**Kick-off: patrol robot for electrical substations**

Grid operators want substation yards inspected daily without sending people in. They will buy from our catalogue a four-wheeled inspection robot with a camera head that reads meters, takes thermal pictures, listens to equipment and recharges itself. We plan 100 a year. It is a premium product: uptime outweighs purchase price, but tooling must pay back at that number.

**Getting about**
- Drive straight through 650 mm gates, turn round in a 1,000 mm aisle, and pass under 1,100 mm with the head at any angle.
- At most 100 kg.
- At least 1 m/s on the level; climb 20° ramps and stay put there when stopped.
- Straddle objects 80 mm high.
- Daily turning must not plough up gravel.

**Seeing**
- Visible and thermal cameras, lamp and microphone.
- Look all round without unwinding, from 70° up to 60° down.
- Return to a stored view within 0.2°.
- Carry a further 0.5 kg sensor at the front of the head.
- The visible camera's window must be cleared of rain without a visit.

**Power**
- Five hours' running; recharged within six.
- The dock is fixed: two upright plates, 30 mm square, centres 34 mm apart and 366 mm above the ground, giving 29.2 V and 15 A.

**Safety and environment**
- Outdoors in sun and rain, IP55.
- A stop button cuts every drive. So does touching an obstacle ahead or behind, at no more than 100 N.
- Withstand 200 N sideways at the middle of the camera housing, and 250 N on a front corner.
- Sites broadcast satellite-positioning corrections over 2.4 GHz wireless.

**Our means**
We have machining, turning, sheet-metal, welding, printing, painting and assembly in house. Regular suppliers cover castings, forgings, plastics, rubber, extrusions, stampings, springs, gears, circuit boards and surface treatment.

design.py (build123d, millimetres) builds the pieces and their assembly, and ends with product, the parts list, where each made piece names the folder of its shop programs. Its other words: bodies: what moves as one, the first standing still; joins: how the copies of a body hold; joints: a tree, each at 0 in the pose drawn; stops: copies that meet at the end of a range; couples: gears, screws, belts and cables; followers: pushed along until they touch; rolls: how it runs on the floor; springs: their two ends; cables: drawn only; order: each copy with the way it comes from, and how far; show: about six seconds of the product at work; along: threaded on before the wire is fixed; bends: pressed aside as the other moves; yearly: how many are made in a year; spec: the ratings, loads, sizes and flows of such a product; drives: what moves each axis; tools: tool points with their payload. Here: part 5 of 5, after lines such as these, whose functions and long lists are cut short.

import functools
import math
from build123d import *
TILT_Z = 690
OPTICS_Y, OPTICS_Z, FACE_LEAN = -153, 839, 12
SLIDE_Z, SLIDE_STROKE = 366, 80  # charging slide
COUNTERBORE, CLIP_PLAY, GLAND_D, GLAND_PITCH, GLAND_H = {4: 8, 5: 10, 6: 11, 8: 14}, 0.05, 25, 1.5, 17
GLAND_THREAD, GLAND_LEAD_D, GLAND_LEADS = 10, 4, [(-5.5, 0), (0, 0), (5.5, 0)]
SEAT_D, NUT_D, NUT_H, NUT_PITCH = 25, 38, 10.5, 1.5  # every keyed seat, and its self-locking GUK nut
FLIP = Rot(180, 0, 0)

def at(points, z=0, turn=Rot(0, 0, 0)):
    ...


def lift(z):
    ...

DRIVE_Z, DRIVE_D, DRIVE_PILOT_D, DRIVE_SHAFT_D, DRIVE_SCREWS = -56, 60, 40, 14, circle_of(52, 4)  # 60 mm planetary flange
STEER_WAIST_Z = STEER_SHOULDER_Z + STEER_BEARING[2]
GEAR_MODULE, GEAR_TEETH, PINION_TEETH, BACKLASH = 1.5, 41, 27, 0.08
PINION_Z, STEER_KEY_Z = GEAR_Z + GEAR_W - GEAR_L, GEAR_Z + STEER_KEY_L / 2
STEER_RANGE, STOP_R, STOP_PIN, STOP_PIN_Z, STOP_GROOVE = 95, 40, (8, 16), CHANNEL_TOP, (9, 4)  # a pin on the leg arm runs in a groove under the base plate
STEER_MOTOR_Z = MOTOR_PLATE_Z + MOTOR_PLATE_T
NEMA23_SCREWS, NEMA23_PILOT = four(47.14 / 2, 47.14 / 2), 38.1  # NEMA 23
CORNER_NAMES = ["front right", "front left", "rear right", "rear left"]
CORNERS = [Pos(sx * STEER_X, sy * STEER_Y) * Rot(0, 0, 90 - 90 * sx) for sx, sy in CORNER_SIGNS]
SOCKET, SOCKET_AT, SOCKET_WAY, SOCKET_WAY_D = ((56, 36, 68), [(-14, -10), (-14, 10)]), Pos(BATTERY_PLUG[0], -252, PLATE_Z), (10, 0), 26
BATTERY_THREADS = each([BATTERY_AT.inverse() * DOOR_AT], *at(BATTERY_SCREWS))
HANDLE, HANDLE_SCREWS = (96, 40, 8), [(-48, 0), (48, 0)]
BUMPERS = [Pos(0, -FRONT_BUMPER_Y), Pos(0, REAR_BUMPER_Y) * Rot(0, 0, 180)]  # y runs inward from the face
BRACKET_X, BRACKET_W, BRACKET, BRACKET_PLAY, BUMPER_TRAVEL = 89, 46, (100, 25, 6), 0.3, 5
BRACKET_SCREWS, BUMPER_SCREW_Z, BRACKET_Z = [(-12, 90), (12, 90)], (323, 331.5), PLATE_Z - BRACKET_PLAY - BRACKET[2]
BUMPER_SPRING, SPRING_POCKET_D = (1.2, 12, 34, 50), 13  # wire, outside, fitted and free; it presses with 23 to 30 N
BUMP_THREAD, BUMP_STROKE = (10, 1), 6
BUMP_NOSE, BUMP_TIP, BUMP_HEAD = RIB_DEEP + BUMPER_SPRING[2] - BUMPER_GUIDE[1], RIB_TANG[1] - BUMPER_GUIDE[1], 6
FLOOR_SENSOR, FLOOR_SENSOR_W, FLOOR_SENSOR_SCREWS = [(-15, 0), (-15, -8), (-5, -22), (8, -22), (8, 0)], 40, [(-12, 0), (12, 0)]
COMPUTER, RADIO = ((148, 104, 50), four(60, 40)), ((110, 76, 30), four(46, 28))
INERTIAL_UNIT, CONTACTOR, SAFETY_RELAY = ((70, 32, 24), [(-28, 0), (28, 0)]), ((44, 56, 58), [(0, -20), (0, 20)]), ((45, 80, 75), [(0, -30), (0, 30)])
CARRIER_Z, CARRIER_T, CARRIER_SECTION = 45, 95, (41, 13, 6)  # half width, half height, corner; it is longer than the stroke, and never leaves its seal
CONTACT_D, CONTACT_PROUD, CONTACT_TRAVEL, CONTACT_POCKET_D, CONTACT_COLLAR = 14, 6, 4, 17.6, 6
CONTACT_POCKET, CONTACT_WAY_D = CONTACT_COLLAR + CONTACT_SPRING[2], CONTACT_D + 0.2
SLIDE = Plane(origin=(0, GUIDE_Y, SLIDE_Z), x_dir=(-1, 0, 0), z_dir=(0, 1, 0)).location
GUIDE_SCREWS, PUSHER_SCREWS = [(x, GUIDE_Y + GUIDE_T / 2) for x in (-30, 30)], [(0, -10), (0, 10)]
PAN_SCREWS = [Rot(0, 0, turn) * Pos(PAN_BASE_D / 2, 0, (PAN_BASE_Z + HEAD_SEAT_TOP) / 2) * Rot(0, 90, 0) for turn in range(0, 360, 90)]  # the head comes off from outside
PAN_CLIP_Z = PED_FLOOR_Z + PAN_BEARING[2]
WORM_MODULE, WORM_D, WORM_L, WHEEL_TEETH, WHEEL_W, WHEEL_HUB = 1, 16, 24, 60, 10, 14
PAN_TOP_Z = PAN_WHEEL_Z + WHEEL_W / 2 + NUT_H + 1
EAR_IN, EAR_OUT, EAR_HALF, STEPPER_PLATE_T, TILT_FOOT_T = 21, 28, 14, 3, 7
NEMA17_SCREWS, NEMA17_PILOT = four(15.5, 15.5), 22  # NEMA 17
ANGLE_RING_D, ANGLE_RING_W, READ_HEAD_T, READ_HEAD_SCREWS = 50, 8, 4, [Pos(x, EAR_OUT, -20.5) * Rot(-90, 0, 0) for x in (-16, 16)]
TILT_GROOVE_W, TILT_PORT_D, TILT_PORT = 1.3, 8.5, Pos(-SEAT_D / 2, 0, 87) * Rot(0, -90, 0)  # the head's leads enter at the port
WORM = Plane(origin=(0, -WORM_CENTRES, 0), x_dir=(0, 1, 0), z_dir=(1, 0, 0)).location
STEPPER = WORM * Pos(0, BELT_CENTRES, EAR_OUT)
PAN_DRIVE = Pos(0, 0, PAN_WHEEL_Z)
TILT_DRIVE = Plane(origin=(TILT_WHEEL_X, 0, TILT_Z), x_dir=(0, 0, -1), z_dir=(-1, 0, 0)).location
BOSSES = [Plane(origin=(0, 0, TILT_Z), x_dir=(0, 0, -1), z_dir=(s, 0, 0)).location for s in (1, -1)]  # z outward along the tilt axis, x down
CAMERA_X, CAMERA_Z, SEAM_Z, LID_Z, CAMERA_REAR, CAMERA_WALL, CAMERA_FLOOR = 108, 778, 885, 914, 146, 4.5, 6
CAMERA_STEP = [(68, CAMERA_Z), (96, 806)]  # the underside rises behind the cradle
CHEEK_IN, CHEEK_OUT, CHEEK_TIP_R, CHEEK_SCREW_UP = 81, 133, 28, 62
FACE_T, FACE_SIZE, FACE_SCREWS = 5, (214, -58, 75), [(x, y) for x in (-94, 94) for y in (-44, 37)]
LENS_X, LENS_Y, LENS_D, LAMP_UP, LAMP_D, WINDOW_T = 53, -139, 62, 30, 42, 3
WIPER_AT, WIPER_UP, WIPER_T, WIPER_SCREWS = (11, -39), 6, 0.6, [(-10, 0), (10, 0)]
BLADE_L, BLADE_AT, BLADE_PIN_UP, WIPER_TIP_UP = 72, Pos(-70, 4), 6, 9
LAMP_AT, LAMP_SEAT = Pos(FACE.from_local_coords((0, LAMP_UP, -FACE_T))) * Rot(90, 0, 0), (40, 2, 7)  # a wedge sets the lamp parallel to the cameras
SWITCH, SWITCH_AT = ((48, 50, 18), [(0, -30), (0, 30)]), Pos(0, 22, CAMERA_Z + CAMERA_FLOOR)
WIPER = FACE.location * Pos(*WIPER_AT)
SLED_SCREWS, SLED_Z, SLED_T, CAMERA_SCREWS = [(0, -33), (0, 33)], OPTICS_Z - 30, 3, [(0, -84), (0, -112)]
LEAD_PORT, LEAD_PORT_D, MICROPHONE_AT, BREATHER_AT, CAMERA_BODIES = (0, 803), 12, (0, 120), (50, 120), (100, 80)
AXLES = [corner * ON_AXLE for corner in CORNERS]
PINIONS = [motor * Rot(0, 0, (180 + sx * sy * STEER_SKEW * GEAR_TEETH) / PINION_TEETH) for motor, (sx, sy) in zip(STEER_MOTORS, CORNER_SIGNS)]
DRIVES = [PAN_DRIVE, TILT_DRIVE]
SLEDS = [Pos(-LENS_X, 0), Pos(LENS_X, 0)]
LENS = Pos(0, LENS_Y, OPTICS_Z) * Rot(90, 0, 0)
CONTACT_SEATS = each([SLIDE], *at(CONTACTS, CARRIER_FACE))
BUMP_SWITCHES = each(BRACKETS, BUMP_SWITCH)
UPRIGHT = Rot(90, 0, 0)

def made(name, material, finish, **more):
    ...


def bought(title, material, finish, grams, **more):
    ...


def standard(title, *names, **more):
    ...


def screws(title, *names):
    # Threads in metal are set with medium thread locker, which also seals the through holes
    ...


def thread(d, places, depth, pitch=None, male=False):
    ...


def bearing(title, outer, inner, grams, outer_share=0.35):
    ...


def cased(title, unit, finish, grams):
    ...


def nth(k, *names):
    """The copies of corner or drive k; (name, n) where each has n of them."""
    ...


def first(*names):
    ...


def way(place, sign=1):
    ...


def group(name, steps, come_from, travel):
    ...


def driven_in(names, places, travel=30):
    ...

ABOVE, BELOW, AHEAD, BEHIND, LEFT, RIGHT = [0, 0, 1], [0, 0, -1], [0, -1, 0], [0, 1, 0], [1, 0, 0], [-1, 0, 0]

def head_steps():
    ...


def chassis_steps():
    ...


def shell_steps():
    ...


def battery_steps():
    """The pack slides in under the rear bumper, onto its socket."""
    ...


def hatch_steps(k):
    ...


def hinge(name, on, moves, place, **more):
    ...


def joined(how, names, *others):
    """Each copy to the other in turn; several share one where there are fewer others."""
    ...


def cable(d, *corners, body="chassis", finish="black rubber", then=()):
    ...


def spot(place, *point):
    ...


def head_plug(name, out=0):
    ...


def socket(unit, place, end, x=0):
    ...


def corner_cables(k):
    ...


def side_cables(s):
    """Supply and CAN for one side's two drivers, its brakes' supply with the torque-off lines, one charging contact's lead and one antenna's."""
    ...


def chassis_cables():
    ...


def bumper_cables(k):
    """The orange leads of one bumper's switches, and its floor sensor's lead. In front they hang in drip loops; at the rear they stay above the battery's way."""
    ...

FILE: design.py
def head_cables():
    def behind(k, x, y, out=0):
        return spot(SLEDS[k] * LENS, x, y, -CAMERA_BODIES[k] - out)

    port, zoom, switch = spot(TILT_DRIVE * TILT_PORT, 0, 0)[0], functools.partial(behind, 0), functools.partial(socket, SWITCH, SWITCH_AT)

    def through_shaft(s):
        x, out, to = port + 1.6 * s, s * (CHEEK_OUT - 5), switch(-1, s * 12)
        return ("head", (x, 0, TILT_Z + 18), (x, 0, TILT_Z - 2), (out, 0, TILT_Z), (out, 14, TILT_Z + CHEEK_SCREW_UP), (out, *LEAD_PORT), (s * LENS_X, *LEAD_PORT), (s * LENS_X, LEAD_PORT[0], 826), (*to[:2], 826), to)

    inside = functools.partial(cable, 3, body="pedestal")
    ring, wiper = PAN_TOP_Z + 5, WIPER * lift(-FACE_T)
    sensor = lambda drive, out: spot(drive, 20 + out, EAR_OUT + READ_HEAD_T / 2, -12)
    return [inside((-3, 0, ring), (-44, 8, ring), head_plug("slip ring", 26), head_plug("slip ring")),
            inside(head_plug("cameras"), head_plug("cameras", 16), (-48, 44, 650), (-48, 44, 722), (-44, 20, 722), then=through_shaft(-1)),
            inside((-1, -2.8, ring), (-36, -20, ring), (-36, -44, 680), (-36, -44, 722), (-40, -20, 722), then=through_shaft(1)),
            inside(*[spot(PAN_DRIVE * STEPPER, 0, 0, z) for z in (-53, -82)], (-54, -38, 624), (-54, 40, 624), head_plug("pan", 20), head_plug("pan")),
            inside(*[spot(TILT_DRIVE * STEPPER, -12, y, -30) for y in (21.2, 34)], (-37, 50, 612), (16, 44, 606), head_plug("tilt", 16), head_plug("tilt")),
            inside(sensor(PAN_DRIVE, 0), sensor(PAN_DRIVE, 23), head_plug("pan angle")), inside(sensor(TILT_DRIVE, 0), sensor(TILT_DRIVE, 40), head_plug("tilt angle", 20), head_plug("tilt angle")),
            *[cable(3, switch(1, x), (*switch(1, x)[:2], OPTICS_Z), behind(k, 0, 0, 30), behind(k, 0, 0), body="head") for k, x in enumerate((-12, 12))],
            *[cable(3, zoom(x, y), zoom(x, y, 16), *way, body="head") for x, y, way in (
                (18, 22, [(0, -30, 880), spot(LAMP_AT, 0, 0, -LAMP_SEAT[2] - 26)]), (18, -20, [(WIPER_AT[0], -30, 820), spot(wiper, 0, 0, -70)]),
                (-18, 22, [(*MICROPHONE_AT, 850), (*MICROPHONE_AT, CAMERA_STEP[1][1] + 4.5)]))]]


ALLOY, SHEET, CAST, STEEL = "aluminium 6061-T6", "aluminium 5052-H32", "aluminium A356", "alloy steel 42CrMo4"
WHITE, GREY, BLACK = "#f4f4f6 paint", "#454a54 paint", "#151517 paint"
WHEEL_MOTOR = "flat brushless gear motor 76 x 87, outer rotor round a two-stage planetary 40:1, 24 V 200 W, 75 rpm, 22 N m, with 32 N m spring brake, release screw and encoder, IP65"
STEER_MOTOR = "closed-loop stepper motor NEMA 23, 24 V 2.8 A, 0.55 N m, with planetary gearbox 50:1"
HEAD_MOTOR = "NEMA stepper motor 17, 42 x 40, D shaft 5, 0.42 N m, 1.2 A, with encoder"
WIPER_MOTOR = "servo gear motor 28 mm, 24 V 4 W, 60 rpm, 0.6 N m, with absolute output encoder and reversing driver, set to sweep 60 degrees and park"
BLADE = "wiper blade 72 mm, on a steel back that rocks in its clip"
PUSHER = "electric linear actuator 24 V 8 W, 100 N, 15 mm/s, stroke 80, with end switches and a signal for each end"
BUMP = "plunger limit switch M10 x 1, 2 NC with positive opening after 1 mm, stroke 6, 24 V 1 A, IP67"
ENCODER, SLIP_RING = "absolute magnetic kit encoder 42 mm, 14 bit, through bore 20, 5 V", "capsule slip ring 12.5 mm, 12 ways of 2 A, Ethernet"
STOP, LAMP = "emergency stop button 22 mm, 40 mm head, twist release, 2 NC", "dome signal lamp 22 mm, LED 24 V 0.5 W, yellow"
CORNER_LIST = list(enumerate(CORNER_NAMES))
HEAD_AXES = list(enumerate(("pan", "tilt")))
PLUNGERS = list(enumerate(("left contact", "right contact")))
BUMPER_LIST, RIBS = list(enumerate(("front bumper", "rear bumper"))), first("Bumper rib", "Rear bumper rib")
SWITCH_LIST = list(enumerate(("front right switch", "front left switch", "rear left switch", "rear right switch")))
LOCK_NUT = bought("self-locking slotted nut GUK M25 x 1.5, nylon insert", "steel", "zinc steel", 36, threads=thread(SEAT_D, [lift(NUT_H)], NUT_H, NUT_PITCH))
LIP_SEAL = bought("rotary shaft seal 30 x 47 x 7, type A, nbr", "rubber NBR", "black rubber", 16)

product = {
    "name": "Four-wheel-steered inspection robot",
    "yearly": 100,
    "pieces": {
        **made("Base plate", ALLOY, "aluminium"), **made("Keel", SHEET, GREY), **made("Sponson", SHEET, GREY), **made("Tray", SHEET, "aluminium"), **made("Tower half", SHEET, "aluminium"),
        **made("Battery door", SHEET, GREY), **made("Bumper rib", SHEET, GREY), **made("Backing plate", SHEET, "aluminium"),
        **made("Keel end", SHEET, GREY), **made("Rear bumper rib", SHEET, GREY), **made("Tower web", SHEET, "aluminium"), **made("Tower plate", SHEET, "aluminium"), **made("Head seat", ALLOY, "black anodised aluminium"),
        **made("Hatch rib", "aluminium 6063-T6", "aluminium"), **made("Antenna bracket", SHEET, "aluminium"), **made("Lamp seat", "aluminium 6063-T6", "aluminium"),
        **made("Door gasket", "foam", "black rubber"), **made("Hatch gasket", "foam", "grey rubber"), **made("Pan base gasket", "foam", "black rubber"), **made("Face gasket", "silicone", "grey rubber"),
        **made("Ballast", "steel C45", "zinc steel"), **made("Door frame", SHEET, GREY), **made("Battery rail", "aluminium 6063-T6", GREY), **made("Lead guard", "stainless steel 304", BLACK), **made("Worm cap", SHEET, "aluminium"),
        **made("Bumper guide", ALLOY, "black anodised aluminium"), **made("Bumper spring", "stainless steel 304", "stainless steel"),
        **made("Power board", "FR4", "green plastic"), **made("Head board", "FR4", "green plastic"),
        **made("Slide guide", "acetal (POM)", "black plastic"), **made("Contact carrier", "acetal (POM)", "black plastic"), **made("Charging contact", "copper", "copper"),
        **made("Contact cap", "acetal (POM)", "black plastic"), **made("Contact spring", "stainless steel 304", "stainless steel"),
        **made("Steering housing", ALLOY, "black anodised aluminium"), **made("Steering spindle", STEEL, "blackened steel"), **made("Motor plate", ALLOY, "aluminium"),
        **made("Steering gear", STEEL, "blackened steel"), **made("Steering pinion", STEEL, "blackened steel"),
        **made("Leg arm", ALLOY, BLACK), **made("Leg", ALLOY, BLACK), **made("Drive cover", "ASA", "black plastic"), **made("Hub carrier", ALLOY, "aluminium"),
        **made("Axle", STEEL, "zinc steel"), **made("Rim", CAST, "#a9a9a4 paint"),
        **made("Shell", "ABS", WHITE), **made("Shell tab", SHEET, "aluminium"), **made("Hatch", SHEET, WHITE), **made("Deck gasket", "rubber EPDM", "black rubber"),
        **made("Deck", "ASA", GREY), **made("Light band", "resin", "#b80f1f plastic"), **made("Button guard", SHEET, BLACK), **made("Slide bezel", "PA12", "black plastic"),
        **made("Bumper bracket", "aluminium 6063-T6", "black anodised aluminium"), **made("Front bumper", SHEET, GREY), **made("Rear bumper", SHEET, GREY),
        **made("Pan base", ALLOY, GREY), **made("Pan spindle", STEEL, "blackened steel"), **made("Pan frame", ALLOY, "aluminium"), **made("Pedestal", CAST, WHITE), **made("Pedestal cover", "ASA", WHITE),
        **made("Worm", STEEL, "steel"), **made("Tilt spacer", ALLOY, "aluminium"), **made("Stepper plate", SHEET, "aluminium"),
        **made("Tilt frame", ALLOY, "aluminium"), **made("Tilt boss", ALLOY, WHITE), **made("Tilt shaft", "stainless steel 303", "stainless steel"),
        **made("Cradle", SHEET, WHITE), **made("Left cheek", "PA12", WHITE), **made("Right cheek", "PA12", WHITE), **made("Camera housing", CAST, WHITE), **made("Camera sled", SHEET, "aluminium"),
        **made("Lid", "ASA", WHITE), **made("Lid gasket", "foam", "grey rubber"), **made("Hood", "ASA", GREY), **made("Face plate", ALLOY, "#050506 paint"), **made("Wiper arm", "stainless spring steel 301", "stainless steel", flexible=True),

        "Battery": bought("LiFePO4 battery pack 25.6 V 60 Ah, with 100 A protection board and thermistor, gauge on CAN (charge, current, cell volts, temperature), on-off input, 100 A fuse and blind-mating plug",
                          "steel", "blue paint", 14500, threads=thread(6, BATTERY_THREADS, 12)),
        "Battery strip": bought("self-adhesive nylon slide strip 25 x 2", "PA6", "white plastic", 28),
        "Charging socket": bought("panel socket 22 mm for a hand-held charger, 2 x 25 A, with cap, IP67", "PA6", "black plastic", 25, threads=thread(22, [lift(-0.5)], 12.5, 1.5, True)),
        "Bumper switch": bought(BUMP, "stainless steel 303", "stainless steel", 14, threads=thread(BUMP_THREAD[0], [lift(0)], -BUMP_NOSE, BUMP_THREAD[1], True)),
        "Bumper switch plunger": bought(BUMP, "stainless steel 303", "stainless steel", 1.5),
        "Floor sensor": bought("time-of-flight range sensor, 8 x 8 zones over 60 x 45 degrees, 24 V 0.5 W, CAN, IP67", "PC", "black plastic", 25, threads=thread(4, at(FLOOR_SENSOR_SCREWS), 10)),
        "Lid washer": bought("bonded sealing washer M4, 4.1 x 7.2 x 1, EPDM on stainless", "stainless steel 304", "stainless steel", 0.2), "Lid plug": bought("blanking plug 9.2 x 6", "silicone", "white rubber", 0.4),
        "Breather": bought("PTFE membrane vent for a 10 hole, IP67", "PA6", "black plastic", 0.5),
        "Battery socket": bought("floating drawer connector, 2 x 120 A and 4 signal ways", "PBT", "black plastic", 150, threads=thread(4, at(SOCKET[1]), 10)),
        "Door handle": bought("bow handle 8 x 96, 40 high, tapped M5", "stainless steel 304", "black paint", 58, threads=thread(5, at(HANDLE_SCREWS, 0, FLIP), 10)),

        "Wheel driver": bought("two-axis brushless servo driver 24 V, 2 x 12 A, 2 x 20 A peak, two-channel safe torque off, brake outputs with a supply input of their own, CAN", "aluminium", "black paint", 380),
        "Steering driver": bought("two-axis closed-loop stepper driver 24 V, 2 x 4 A, CAN", "aluminium", "black paint", 280),
        "Computer": cased("fanless industrial computer 24 V 25 W, CAN, Ethernet, four 24 V sourcing outputs and four inputs", COMPUTER, "aluminium", 1100),
        "Radio": cased("802.11n wireless bridge with Ethernet switch 24 V 8 W", RADIO, "grey paint", 300),
        "Inertial unit": cased("RTK GNSS receiver for two antennas with inertial unit, 24 V 2 W, CAN", INERTIAL_UNIT, "orange paint", 90),
        "GNSS antenna": bought("active multi-band GNSS antenna 48 x 12, adhesive", "PC", "black plastic", 45),
        "Dock sensor": bought("infrared docking beacon receiver 22 mm, 24 V 0.5 W, CAN, IP67", "PBT", "white plastic", 18),
        "Network switch": bought("four-port Ethernet switch 24 V 1.5 W, with power on three ports", "aluminium", "black paint", 60),
        "Worm wheel": bought("throated worm wheel, module 1, 60 teeth, for a 16 worm at 38 centres, bore 25 with keyway", "phosphor bronze", "bronze", 265),
        "Angle ring": bought("absolute magnetic code ring 40 x 50 x 8", "stainless steel 430", "blackened steel", 35),
        "Angle sensor": bought("read head for an absolute magnetic ring, 17 bit, SSI, 3.3 V 0.2 W", "aluminium", "black anodised aluminium", 8),
        "Contactor": cased("dc contactor 100 A, coil 24 V 2 W", CONTACTOR, "black plastic", 220),
        "Safety relay": cased("two-channel safety relay 24 V 2 W, six safety contacts of 6 A, with reset", SAFETY_RELAY, "yellow plastic", 300),
        "Push rod case": bought(PUSHER, "aluminium", "aluminium", 190, threads=thread(3, at(PUSHER_SCREWS), 7)),
        "Push rod": bought(PUSHER, "stainless steel", "stainless steel", 60, threads=thread(5, [lift(CARRIER_Z)], 11)),
        "Guide rod": bought("ground guide rod 8 h6 x 140, stainless, one end tapped", "stainless steel 420", "stainless steel", 50, threads=thread(4, [lift(0)], 10)),
        "Steering motor": bought(STEER_MOTOR, "steel", "black paint", 1150, threads=thread(4, at(NEMA23_SCREWS, 0, FLIP), 8)),
        "Steering motor shaft": bought(STEER_MOTOR, "steel", "ground steel", 33, threads=thread(4, [lift(PINION_Z + 0.3 - STEER_MOTOR_Z) * FLIP], 10)),
        "Wheel motor": bought(WHEEL_MOTOR, "steel", "aluminium", 1650, threads=thread(5, at(DRIVE_SCREWS), 10)),
        "Wheel motor shaft": bought(WHEEL_MOTOR, "steel", "ground steel", 80),
        "Head stepper": bought(HEAD_MOTOR, "steel", "black paint", 300, threads=thread(3, at(NEMA17_SCREWS), 4.5)),
        "Head stepper shaft": bought(HEAD_MOTOR, "stainless steel 303", "ground steel", 5),
        "Wiper motor": bought(WIPER_MOTOR, "steel", "zinc steel", 170, threads=thread(3, at(WIPER_SCREWS), 6)),
        "Wiper shaft": bought(WIPER_MOTOR, "stainless steel 303", "stainless steel", 4, threads=thread(3, [lift(WIPER_UP + WIPER_T - 0.2)], 7)),
        "Wiper blade": bought(BLADE, "rubber EPDM", "black rubber", 0.7), "Wiper blade back": bought(BLADE, "stainless steel 304", "stainless steel", 5),
        "Wiper blade clip": bought(BLADE, "stainless steel 304", "stainless steel", 1.8),
        "Steering encoder": bought(ENCODER, "PA6", "black plastic", 25), "Encoder magnet": bought(ENCODER, "aluminium", "aluminium", 5),
        "Slip ring stator": bought(SLIP_RING, "PA6", "black plastic", 12), "Slip ring rotor": bought(SLIP_RING, "PA6", "brass", 3),
        **bearing("taper roller bearing 32006, 30 x 55 x 17", "Steering bearing cup", "Steering bearing cone", 170),
        **bearing("taper roller bearing 32005, 25 x 47 x 15", "Hub bearing cup", "Hub bearing cone", 115),
        **standard("BEARING 6005", "Pan bearing outer", "Pan bearing inner"), **standard("BEARING 6805", "Tilt bearing outer", "Tilt bearing inner"),
        **bearing("angular contact ball bearing 708 A, 8 x 22 x 7, 30 degrees", "Worm bearing outer", "Worm bearing inner", 12, 0.7),
        "Steering nut": LOCK_NUT, "Axle nut": LOCK_NUT, "Pan nut": LOCK_NUT,
        "Steering key": bought("parallel key DIN 6885-3 A 8 x 5 x 22", "steel C45", "steel", 6.5), "Worm wheel key": bought("parallel key DIN 6885 A 8 x 7 x 18", "steel C45", "steel", 7),
        "Hub seal": LIP_SEAL, "Pan seal": LIP_SEAL,
        "Pan circlip": bought("bore circlip DIN 472 47 x 1.75", "spring steel", "blackened steel", 6, flexible=True),
        "Tilt circlip": bought("shaft circlip DIN 471 25 x 1.2", "spring steel", "blackened steel", 2, flexible=True),
        "Worm shim": bought("shim ring DIN 988 16 x 22 x 0.5", "steel", "ground steel", 0.7),
        "Steering seal": bought("rotary shaft seal 35 x 55 x 7, type A, nbr", "rubber NBR", "black rubber", 20),
        "Tilt seal": bought("rotary shaft seal 25 x 37 x 7, type A, nbr", "rubber NBR", "black rubber", 7),
        "Plate seal": bought("self-adhesive hollow D profile of EPDM foam, 8 wide and 10 high, for gaps of 3 to 9", "foam", "black rubber", 45), "Tub seal": bought("self-adhesive EPDM foam sealing strip 10 x 4", "foam", "black rubber", 3),
        "Cable grommet": bought("membrane grommet for a 9 hole", "rubber EPDM", "black rubber", 0.2), "Hood spacer": bought("self-adhesive spacer washer 3.4 x 10 x 1", "PC", "black plastic", 0.1),
        "Housing grommet": bought("membrane grommet for a 12 hole", "rubber EPDM", "black rubber", 0.3), "Antenna grommet": bought("membrane grommet for an 8 hole", "rubber EPDM", "black rubber", 0.2),
        "Pedestal seal": bought("self-adhesive EPDM foam sealing strip 4 x 3", "foam", "white rubber", 1.2), "Pan shim": bought("shim ring 25 x 31 x 1.75", "steel", "ground steel", 3.6),
        "Tilt shim": bought("shim ring 25 x 29 x 1", "stainless steel 304", "stainless steel", 1.3),
        "Pinion washer": bought("large washer 4.3 x 20 x 1.5", "steel", "zinc steel", 3.5),
        "Worm pulley": bought("flanged toothed pulley, 48 teeth of 2 mm pitch, bore 8, one set screw", "aluminium 6061", "aluminium", 21, threads=thread(3, [Pos(9.5, 0, -3.5) * Rot(0, 90, 0)], 5.5)),
        "Stepper pulley": bought("flanged toothed pulley, 16 teeth of 2 mm pitch, bore 5, one set screw", "aluminium 6061", "aluminium", 6, threads=thread(3, [Pos(7, 0, -3.5) * Rot(0, 90, 0)], 4.5)),
        "Belt": bought("toothed belt 164-2GT-6", "rubber CR", "black rubber", 1.5),
        "Tyre": bought("solid rubber tyre 290 x 78 for a 224 seat, block tread", "rubber NR", "black rubber", 2100),
        "Ultrasonic sensor": bought("ultrasonic range sensor 22 mm, 24 V 0.5 W, IP67", "PBT", "white plastic", 18),
        "Light strip": bought("flexible LED strip 24 V 4 W, red, 80 LEDs a metre, 700 long", "PVC", "white plastic", 22),
        "Antenna": bought("whip antenna 2.4 GHz, with bulkhead knuckle", "brass", "black plastic", 18, threads=thread(6, [lift(0)], 8, male=True)),
        "Stop button body": bought(STOP, "PA6", "black plastic", 14, threads=thread(22, [lift(-0.5)], 12.5, 1.5, True)),
        "Stop button head": bought(STOP, "PA6", "red plastic", 14), "Stop button contacts": bought(STOP, "PA6", "grey plastic", 28),
        "Status lamp body": bought(LAMP, "PA6", "black plastic", 14, threads=thread(22, [lift(-0.5)], 12.5, 1.5, True)), "Status lamp dome": bought(LAMP, "PC", "#f6d466 plastic", 16),
        "Main switch": bought("latching push switch 22 mm, 24 V 5 A, IP67", "stainless steel", "stainless steel", 30, threads=thread(22, [lift(-0.5)], 12.5, 1.5, True)),
        "Reset button": bought("momentary push button 22 mm, 24 V 5 A, IP67", "stainless steel", "stainless steel", 30, threads=thread(22, [lift(-0.5)], 12.5, 1.5, True)),
        "Panel gasket": bought("flat panel gasket 22 x 26 x 1", "rubber EPDM", "black rubber", 0.2),
        "Lead plug": bought("slit two-hole sealing insert for a 20 bore and leads of 7 and 6", "rubber EPDM", "black rubber", 3),
        "Plate gland": bought("split cable gland M25 x 1.5 with a three-hole seal, IP66", "PA6", "black plastic", 14, threads=thread(GLAND_D, [lift(0)], GLAND_THREAD, GLAND_PITCH, True)),
        "Brake release plug": bought("blanking plug for a 12 hole", "rubber EPDM", "black rubber", 0.5), "Hatch spacer": bought("self-adhesive spacer washer 4.3 x 10 x 2", "PC", "white plastic", 0.1),
        "Slide seal": bought("self-adhesive EPDM foam wiper strip 8 x 1.5, faced with PTFE", "foam", "black rubber", 0.6),
        "Shell screw": bought("ultra-low head socket screw M4 x 10", "stainless steel 304", "stainless steel", 1.4, threads=thread(4, [lift(0)], 10, male=True)),
        "Panel nut": bought("hex lock nut M22x1.5", "PA6", "grey plastic", 1, threads=thread(22, [lift(4)], 4, 1.5)),
        **{name: bought(title, "aluminium", "black paint", grams, threads=thread(4, [Pos(0, -30, LENS_Y - y) * Rot(90, 0, 0) for _, y in CAMERA_SCREWS], 8)) for name, title, grams in
           (("Zoom camera", "network camera block 1080p, 30x zoom, 24 V 6 W, with lamp, wiper and audio ports", 380), ("Thermal camera", "network thermal camera 640 x 512, 25 mm lens, 24 V 4 W", 330))},
        "Camera window": bought("coated glass window 61.8 x 3", "glass", "#0c0e13 plastic", 22), "Lamp window": bought("glass window 41.8 x 3", "glass", "#23272f plastic", 10),
        "Thermal window": bought("germanium window 61.8 x 2", "germanium", "#26261f paint", 32),
        "Head lamp": bought("LED spot lamp 40 mm, 24 V 3 W", "aluminium", "chrome", 35), "Microphone": bought("electret microphone 9.8 x 4.5, waterproof", "aluminium", "black plastic", 1),
        **standard("ORING 6x1.5", "Wiper seal"), **standard("ORING 15x1.5", "Contact seal"), **standard("INSERT M3x4", "Lid insert"),
        **standard("ISO2338 6x16", "Housing dowel"), **standard("ISO2338 8x16", "Stop pin", finish="stainless steel"), **standard("ISO2338 4x12", "Head seat dowel", finish="stainless steel"),
        **standard("ISO2338 3x10", "Cradle dowel", finish="stainless steel"),
        **standard("CLINCH M4", "Tab nut", "Guard nut"), **standard("CLINCH M5", "Cradle nut", "Door nut"), **standard("STANDOFF M3x10", "Standoff"),
        "Door spacer": bought("spacer washer 5.3 x 10 x 2", "stainless steel 304", "stainless steel", 0.9),
        "Shell insert": bought("knurled insert M4 x 6, with a head behind the wall", "brass", "brass", 1.5, threads=thread(4, [lift(0)], 6)),
        **screws("ISO4032 M6", "Antenna nut"), **screws("ISO4026 M3x5", "Worm set screw", "Stepper set screw"), **screws("TAPPING 2.9x9.5", "Head board screw"),
        **screws("ISO4762 M3x6", "Encoder screw", "Head stepper screw"), **screws("ISO4762 M3x8", "Power board screw"), **screws("ISO4762 M3x40", "Push rod screw"),
        **screws("ISO4762 M4x10", "Pinion screw", "Tab screw", "Driver screw"), **screws("ISO4762 M4x12", "Pedestal cover screw"), **screws("ISO4762 M4x14", "Lid screw"), **screws("ISO4762 M5x40", "Tilt boss screw"),
        **screws("ISO4762 M5x8", "Tray screw"), **screws("ISO4762 M5x10", "Keel screw"), **screws("ISO4762 M5x14", "Spindle screw", "Wheel motor screw"),
        **screws("ISO4762 M5x16", "Motor plate screw", "Pan spindle screw", "Sled screw"), **screws("ISO4762 M5x50", "Contact carrier screw"), **screws("ISO4762 M5x25", "Hub carrier screw", "Bracket screw"),
        **screws("ISO4762 M6x10", "Tower screw"), **screws("ISO4762 M6x16", "Rim screw"), **screws("ISO4762 M6x20", "Head seat screw"),
        **screws("ISO4762 M8x20", "Leg screw"),
        **screws("ISO7380 M3x6", "Wiper screw"), **screws("ISO7380 M4x8", "Guard screw", "Bezel screw", "Antenna bracket screw", "Network switch screw"), **screws("ISO7380 M4x16", "Unit screw", "Socket screw", "Floor sensor screw"), **screws("ISO7380 M6x12", "Battery screw", "Ballast screw"),
        **screws("ISO7380 M5x12", "Door screw"), **screws("ISO7380 M3x8", "Lead guard screw"), **screws("ISO7380 M3x10", "Angle sensor screw", "Stepper plate screw", "Worm cap screw"), **screws("ISO4762 M4x40", "Guide rod screw"),
        **screws("ISO7380 M4x12", "Hatch screw"), **screws("ISO7380 M4x10", "Computer screw", "Drive cover screw", "Bumper screw", "Cradle screw", "Cheek screw", "Camera screw"),
        **screws("ISO10642 M3x10", "Wiper motor screw", "Hood screw", "Brow screw"), **screws("ISO10642 M4x12", "Steering motor screw", "Face screw"),
        **screws("ISO10642 M5x16", "Pan frame screw"), **screws("ISO10642 M8x20", "Housing screw"),
        **screws("ISO10642 M3x12", "Contact cap screw"), **screws("ISO10642 M5x12", "Handle screw"), **screws("ISO10642 M6x25", "Guide screw"), **standard("ISO10642 M5x30", "Pan base screw", finish="blackened stainless steel"),
    },
    "bodies": {
        "chassis": ["Base plate-1"],
        **{f"{name} leg": nth(k, "Leg", "Leg arm", "Stop pin", "Steering spindle", ("Steering bearing cone", 2), "Steering key", "Steering gear", "Steering nut", "Encoder magnet", ("Spindle screw", 6), ("Leg screw", 4),
                              "Wheel motor", ("Wheel motor screw", 4), "Drive cover", "Brake release plug", ("Drive cover screw", 5), "Lead plug", "Lead guard", ("Lead guard screw", 2), "Hub carrier", ("Hub carrier screw", 4), ("Hub bearing cup", 2), "Hub seal")
           for k, name in CORNER_LIST},
        **{f"{name} wheel": nth(k, "Rim", "Tyre", ("Rim screw", 4), "Axle", "Axle nut", ("Hub bearing cone", 2), "Wheel motor shaft") for k, name in CORNER_LIST},
        **{f"{name} pinion": nth(k, "Steering motor shaft", "Steering pinion", "Pinion washer", "Pinion screw") for k, name in CORNER_LIST},
        "pedestal": first("Pedestal", "Pan frame", ("Pan frame screw", 4), "Pan circlip", ("Pan bearing outer", 2), "Pan seal", "Slip ring rotor", ("Pedestal cover", 2), ("Pedestal seal", 2), ("Pedestal cover screw", 8), "Head board",
                          ("Head board screw", 4), ("Worm bearing outer", 4), ("Stepper plate", 2), ("Stepper plate screw", 8), ("Worm shim", 4), ("Worm cap", 2), ("Worm cap screw", 8), ("Head stepper", 2), ("Head stepper screw", 6), ("Belt", 2), "Tilt frame", ("Tilt boss", 2),
                          ("Angle sensor", 2), ("Angle sensor screw", 4), ("Tilt boss screw", 4), ("Tilt seal", 2), ("Tilt bearing outer", 2)),
        **{f"{name} worm": nth(k, "Worm", ("Worm bearing inner", 2), "Worm pulley", "Worm set screw") for k, name in HEAD_AXES},
        **{f"{name} rotor": nth(k, "Head stepper shaft", "Stepper pulley", "Stepper set screw") for k, name in HEAD_AXES},
        "head": [*first("Camera housing", "Tilt shaft", ("Tilt bearing inner", 2), ("Tilt circlip", 3), ("Tilt shim", 2), "Tilt spacer", ("Cradle", 2), ("Cradle dowel", 4), ("Cradle screw", 8), ("Cradle nut", 4), "Left cheek", "Right cheek", ("Cheek screw", 2),
                        ("Camera sled", 2), ("Sled screw", 4), "Zoom camera", "Thermal camera", ("Camera screw", 4), "Microphone", "Face plate", "Face gasket", ("Face screw", 4), "Camera window", "Thermal window", "Lamp window",
                        "Head lamp", "Wiper motor", ("Wiper motor screw", 2), "Wiper seal", "Lid", "Lid gasket", ("Lid screw", 4), "Hood", ("Hood screw", 2), ("Hood spacer", 2), ("Cable grommet", 2), ("Housing grommet", 2)),
                 *first("Lamp seat", "Network switch", ("Network switch screw", 2), "Breather", ("Lid insert", 3), ("Brow screw", 3), ("Lid washer", 4), ("Lid plug", 4)), *nth(1, "Worm wheel", "Worm wheel key", "Angle ring")],
        "wiper": first("Wiper shaft", "Wiper arm", "Wiper screw", "Wiper blade clip"),
        "blade": first("Wiper blade back", "Wiper blade"),
        "contacts": first("Contact carrier", "Push rod", "Contact carrier screw", ("Guide rod", 2), ("Guide rod screw", 2), ("Contact spring", 2), "Contact cap", ("Contact cap screw", 4)),
        **{name: nth(k, "Charging contact", "Contact seal") for k, name in PLUNGERS},
        **{name: [f"{name.capitalize()}-1", RIBS[k], *nth(k, ("Bumper bracket", 2), ("Bumper screw", 4))] for k, name in BUMPER_LIST},
        **{name: nth(k, "Bumper switch plunger") for k, name in SWITCH_LIST},
    },
    "joins": [
        *joined("weld", first(("Sponson", 2), "Keel end", "Door frame", ("Battery rail", 2)), "Keel-1"), *joined("weld", first("Bumper rib", "Rear bumper rib"), "Front bumper-1", "Rear bumper-1"),  # TIG
        *joined("weld", first(("Tower half", 2), ("Tower web", 2)), "Tower plate-1"), *[join for web in first(("Tower web", 2)) for join in joined("weld", first(("Tower half", 2)), web)],
        *joined("press", first(("Standoff", 4)), "Tray-1"), *joined("press", first(("Tab nut", 8)), *first(("Shell tab", 4))), *joined("press", first(("Cradle nut", 4)), "Cradle-2", "Cradle-1"),
        *joined("press", first(("Door nut", 4)), "Door frame-1"), *joined("press", first(("Guard nut", 4)), "Button guard-1"),  # standoffs and nuts clinch into the sheet
        *joined("press", first(("Shell insert", 8)), "Shell-1"), *joined("press", first(("Lid insert", 3)), "Lid-1"),  # set hot
        *joined("press", first(("Stop pin", 4)), *first(("Leg arm", 4))), ["Head seat dowel-1", "Head seat-1", "press"], *joined("press", first(("Cradle dowel", 4)), "Tilt shaft-1"),
        *joined("press", first(("Brake release plug", 4)), *first(("Drive cover", 4))), *joined("press", first(("Lead plug", 4)), *first(("Steering spindle", 4))), *joined("press", first(("Lid plug", 4)), "Lid-1"),
        *[join for name in (("Housing dowel", 16), ("Steering bearing cup", 8), ("Steering seal", 4)) for join in joined("press", first(name), *first(("Steering housing", 4)))],
        *joined("press", first(("Steering bearing cone", 8)), *first(("Steering spindle", 4))), *joined("glue", first(("Encoder magnet", 4)), *first(("Steering spindle", 4))),
        *joined("glue", first(("Angle ring", 2)), *first(("Worm wheel", 2))),  # retaining compound
        *[join for name in (("Hub bearing cup", 8), ("Hub seal", 4)) for join in joined("press", first(name), *first(("Hub carrier", 4)))],
        *joined("press", first(("Hub bearing cone", 8)), *first(("Axle", 4))), *joined("press", first(("Tyre", 4)), *first(("Rim", 4))),  # a tyre is stretched over the rim's lip
        # The ball bearings' inner rings are push fits, held between shoulder and nut, clip or shim
        *joined("press", first(("Pan bearing outer", 2), "Pan seal"), "Pan frame-1"), *joined("press", first(("Pan bearing inner", 2)), "Pan spindle-1"),
        *joined("press", first(("Worm bearing outer", 4)), "Pan frame-1", "Tilt frame-1"), *joined("press", first(("Worm bearing inner", 4)), *first(("Worm", 2))),
        *[join for name in ("Tilt bearing outer", "Tilt seal") for join in joined("press", first((name, 2)), *first(("Tilt boss", 2)))], *joined("press", first(("Tilt bearing inner", 2)), "Tilt shaft-1"),
        *joined("glue", first(("Ultrasonic sensor", 6), "Dock sensor", ("GNSS antenna", 2), "Deck gasket"), "Shell-1"), *joined("glue", first("Deck gasket", "Light band", "Light strip"), "Deck-1"),  # polyurethane sealant
        *joined("glue", first("Camera window", "Thermal window", "Lamp window", "Face gasket"), "Face plate-1"),  # silicone
        *joined("glue", first("Face plate", "Head lamp"), "Lamp seat-1"), *joined("glue", first(("Hatch rib", 4)), *first(("Hatch", 2))),  # epoxy
        *joined("glue", first("Plate seal", ("Tub seal", 2)), "Base plate-1"), *joined("glue", first(("Hood spacer", 2)), "Hood-1"), *joined("press", first(("Cable grommet", 2)), *first(("Cradle", 2))),
        *joined("press", first(("Antenna grommet", 2)), "Shell-1"), ["Slide seal-1", "Slide bezel-1", "glue"], ["Lid gasket-1", "Camera housing-1", "glue"],
        *joined("glue", first(("Pedestal seal", 2)), "Pedestal-1"), *joined("glue", first(("Hatch gasket", 2)), *first(("Hatch", 2))), ["Pan base gasket-1", "Head seat-1", "glue"],
        *joined("glue", first("Door gasket", ("Door spacer", 4)), "Battery door-1"), *joined("glue", first(("Battery strip", 2)), "Keel-1"), *joined("glue", first(("Hatch spacer", 8)), *first(("Hatch", 2))),
        *joined("glue", first(("Steering housing", 4), "Keel", "Keel end", "Door frame"), "Base plate-1"), ["Slide bezel-1", "Shell-1", "glue"],
        *joined("glue", first(("Tilt boss", 2)), "Pedestal-1"), ["Pan spindle-1", "Pan base-1", "glue"],  # bedded in flange sealant that parts again; the screws hold them
        *joined("press", first(("Housing grommet", 2)), "Camera housing-1"), *joined("glue", first("Microphone", "Breather"), "Camera housing-1"), ["Slip ring stator-1", "Pan spindle-1", "glue"], ["Wiper blade clip-1", "Wiper arm-1", "crimp"],
    ],
    "joints": [
        *[hinge(f"{name} steer", "chassis", f"{name} leg", CORNERS[k] * lift(STEER_WAIST_Z), range=[-STEER_RANGE, STEER_RANGE]) for k, name in CORNER_LIST],  # the controller uses 90
        *[{**hinge(f"{name} wheel", f"{name} leg", f"{name} wheel", AXLES[k]), "axis": LEFT} for k, name in CORNER_LIST],
        *[hinge(f"{name} pinion", "chassis", f"{name} pinion", PINIONS[k] * lift(STEER_MOTOR_Z)) for k, name in CORNER_LIST],
        hinge("pan", "chassis", "pedestal", lift(PAN_CLIP_Z)),
        # The joint runs 90 each way; by the two absolute angle sensors the controller stops the head short of the deck, at 78 up and down, and 68 down over the tail
        hinge("tilt", "pedestal", "head", BOSSES[1], range=[-90, 90]),
        *[hinge(f"{name} worm", "pedestal", f"{name} worm", DRIVES[k] * WORM) for k, name in HEAD_AXES],
        *[hinge(f"{name} rotor", "pedestal", f"{name} rotor", DRIVES[k] * STEPPER) for k, name in HEAD_AXES],
        hinge("wiper", "head", "wiper", WIPER * FLIP, range=[0, 60]),
        {"name": "charging slide", "type": "slide", "on": "chassis", "moves": "contacts", "at": list(SLIDE.position), "axis": BEHIND, "range": [0, SLIDE_STROKE]},
        *[{"name": name, "type": "slide", "on": "contacts", "moves": name, "at": list(CONTACT_SEATS[k].position), "axis": AHEAD, "range": [0, CONTACT_TRAVEL]} for k, name in PLUNGERS],
        *[{"name": name, "type": "slide", "on": "chassis", "moves": name, "at": list(spot(BUMPERS[k], 0, BRACKET_SCREWS[0][1], BRACKET_Z)), "axis": way(BUMP_SWITCHES[2 * k]), "range": [0, BUMPER_TRAVEL]} for k, name in BUMPER_LIST],
        *[{"name": name, "type": "slide", "on": "chassis", "moves": name, "at": list(BUMP_SWITCHES[k].position), "axis": way(BUMP_SWITCHES[k]), "range": [0, BUMP_STROKE]} for k, name in SWITCH_LIST],
        hinge("blade rock", "wiper", "blade", WIPER * BLADE_AT * lift(BLADE_PIN_UP) * UPRIGHT, range=[-1, 1], slack=True),
    ],
    "stops": [
        *[{"joint": f"{name} steer", "at": s * STEER_RANGE, "between": [f"Stop pin-{k + 1}", "Base plate-1"]} for k, name in CORNER_LIST for s in (1, -1)],
        *[{"joint": name, "at": end, "between": [f"Charging contact-{k + 1}", stop]} for k, name in PLUNGERS for end, stop in ((0, "Contact cap-1"), (CONTACT_TRAVEL, "Contact carrier-1"))],
        *[{"joint": name, "at": end, "between": nth(2 * k, "Bumper bracket", "Bumper guide")} for k, name in BUMPER_LIST for end in (0, BUMPER_TRAVEL)],
    ],
    "followers": [{"joint": name, "between": [f"Bumper switch plunger-{k + 1}", RIBS[k // 2]], "toward": -1} for k, name in SWITCH_LIST],
    "springs": [
        *[{"copy": f"Contact spring-{k + 1}", "from": ["contacts", spot(CONTACT_SEATS[k], 0, 0, -CONTACT_POCKET)], "to": [name, spot(CONTACT_SEATS[k], 0, 0, -CONTACT_COLLAR)]} for k, name in PLUNGERS],
        *[{"copy": f"Bumper spring-{k + 1}", "from": ["chassis", spot(place, 0, 0, BUMP_NOSE)], "to": [BUMPER_LIST[k // 2][1], spot(place, 0, 0, BUMP_NOSE - BUMPER_SPRING[2])]} for k, place in enumerate(BUMP_SWITCHES)],
    ],
    "couples": [
        *[{"follows": f"{name} pinion", "drive": f"{name} steer", "ratio": -GEAR_TEETH / PINION_TEETH, "between": nth(k, "Steering pinion", "Steering gear")} for k, name in CORNER_LIST],
        *[{"follows": f"{name} worm", "drive": name, "ratio": (WHEEL_TEETH, -WHEEL_TEETH)[k], "between": nth(k, "Worm", "Worm wheel")} for k, name in HEAD_AXES],
        *[{"follows": f"{name} rotor", "drive": f"{name} worm", "between": nth(k, "Stepper pulley", "Worm pulley"), "belt": f"Belt-{k + 1}"} for k, name in HEAD_AXES],
    ],
    "bends": [["Wiper blade-1", name] for name in first("Face plate", "Camera window", "Lamp window")],
    # Steppers are rated at half their holding torque: steer 0.27 x 50 x 41/27 x 0.8; pan and tilt 0.21 x 3 x 60 x 0.25, which holds for a worm that has run dry.
    # Worms and spur gears run in synthetic gear grease with PTFE, NLGI 2; the worms then give 0.4. Wheels: 0.64 x 40 x 0.86, at 11 A.
    "drives": [
        *[{"joint": f"{name} steer", "by": nth(k, "Steering motor", "Steering motor shaft"), "rated": 16, "peak": 28, "speed": 60} for k, name in CORNER_LIST],
        *[{"joint": f"{name} wheel", "by": nth(k, "Wheel motor", "Wheel motor shaft"), "rated": 22, "peak": 40, "speed": 450, "brake": True} for k, name in CORNER_LIST],
        *[{"joint": name, "by": nth(k, "Head stepper", "Head stepper shaft"), "rated": 9, "peak": 14, "speed": 30} for k, name in HEAD_AXES],
        {"joint": "wiper", "by": first("Wiper motor", "Wiper shaft"), "rated": 0.5, "peak": 1, "speed": 90},
        {"joint": "charging slide", "by": first("Push rod case", "Push rod"), "rated": 100, "peak": 150, "speed": 15},
    ],
    "tools": [{"on": "Face plate-1", "at": [0, OPTICS_Y, OPTICS_Z], "payload_kg": 0.5}],
    "rolls": {"along": AHEAD, "wheels": [[f"{name} wheel", f"Tyre-{k + 1}"] for k, name in CORNER_LIST]},
    # Rails. Battery: 25.6 V, 100 A through its own fuse and the socket, 16 mm2 to the power board's screw terminals J1 and J2; the main switch turns its output on. All drives at their peak take 96 A.
    #   Drives: 25.6 V behind the contactor (J17, J18; 16 mm2), 40 A to each wheel driver (J3, J4; 6 mm2), 10 A to each steering driver (J5, J6; 1 mm2), 1 A to the charging slide's bridge.
    #   Live with the main switch, 25.6 V: computer 5 A (J7), radio 2 A (J8), head 4 A (J9, through the safety relay), safety relay 2 A (J10), lamps and sensors 2 A.
    #   Charge: 29.2 V, 15 A (2.5 mm2) from the two contacts (J11) or the socket in the tail (J20), through an ideal diode and a 20 A fuse; 13 A reach the cells, and fill them in 4.6 h.
    #   Head logic: 3.3 V, 1 A from the head board's converter.
    # Battery gauge (charge, current, cell volts, temperature): the computer's CAN, through the socket. The computer's inputs read the charger's voltage on the contacts (J12) and both ends of the slide.
    # Wheel motors (20 A peak): the wheel driver of their side, by two leads through the steering spindle, 3 x 1.5 mm2 for the phases and a screened 8 x 0.25 mm2 for brake and encoder.
    # Steering motors (2.8 A) and the encoders on the spindles: the steering driver of their side, one lead each. The four drivers hang on the computer's CAN.
    # Pan and tilt steppers (1.2 A) with their encoders: A1 and A2 of the head board (J3, J4); their angle sensors: J5, J6. Supply (two ways a pole), CAN and one Ethernet link pass the slip ring.
    # Cameras: the network switch in the head, whose supply and link come through the tilt shaft. Head lamp, wiper servo and microphone: the zoom camera's ports.
    # Charging slide: the power board's U1 (J14). Light strip and status lamp: its Q1 and Q2 (J15, J16). The computer's 24 V outputs command all three through dividers (J12).
    # Ultrasonic sensors and dock sensor: two chains on J13 and J19. Floor sensors, and the inertial unit with its two GNSS antennas: the computer.
    # Stop button and the four bumper switches: their closed contacts lie in series in both channels of the safety relay. Its contacts carry the contactor's coil, the head's supply, the wheel drivers'
    #   two torque-off lines and the brakes' supply (1.2 A from J10), so a stop cuts wheels, steering, charging slide, pan, tilt and wiper, and the brakes fall in whatever the drivers do.
    #   What the rolling motors give back goes past the open contactor into the battery (D1), and D2 clamps the drives' rail.
    #   The relay reports to the computer, and closes again only by the reset button. There is no fan: the base plate and the tub give off the heat.
    "cables": [*chassis_cables(), *side_cables(1), *side_cables(-1), *bumper_cables(0), *bumper_cables(1), *[lead for k in range(4) for lead in corner_cables(k)], *head_cables()],
    "order": [*chassis_steps(), *shell_steps(), *group("head", head_steps(), ABOVE, 60),
              *driven_in(first(("Pan base screw", 4)), PAN_SCREWS, 40), *battery_steps(), *hatch_steps(0), *hatch_steps(1)],
    "show": [
        {"move": {"roll": 500}, "seconds": 1.2},
        {"move": {"pan": -50, "tilt": 35}, "seconds": 1.7},
        {"light": True, "move": {"wiper": 60, "pan": -25, "tilt": 10}, "seconds": 1},
        {"move": {"wiper": 0, "pan": 15, "tilt": -20, **{f"{name} steer": 90 for name in CORNER_NAMES}}, "seconds": 1.5},
        {"move": {"pan": 0, "tilt": 0, "charging slide": 22, **{f"{name} steer": 0 for name in CORNER_NAMES}}, "seconds": 1.5},
        {"move": {"roll": 0, "charging slide": 70}, "seconds": 3.2},
    ],
    "spec": {"grams": 89500, "size": [548, 784, 918], "volts": 25.6, "watts": 250, "ip": 55, "run_hours": 5,
             "loads": [{"on": "Front bumper-1", "newtons": 250, "way": BEHIND, "at": [262, -350, 338]}, {"on": "Camera housing-1", "newtons": 200, "way": LEFT, "at": [-CAMERA_X, 0, 860]}]},
}
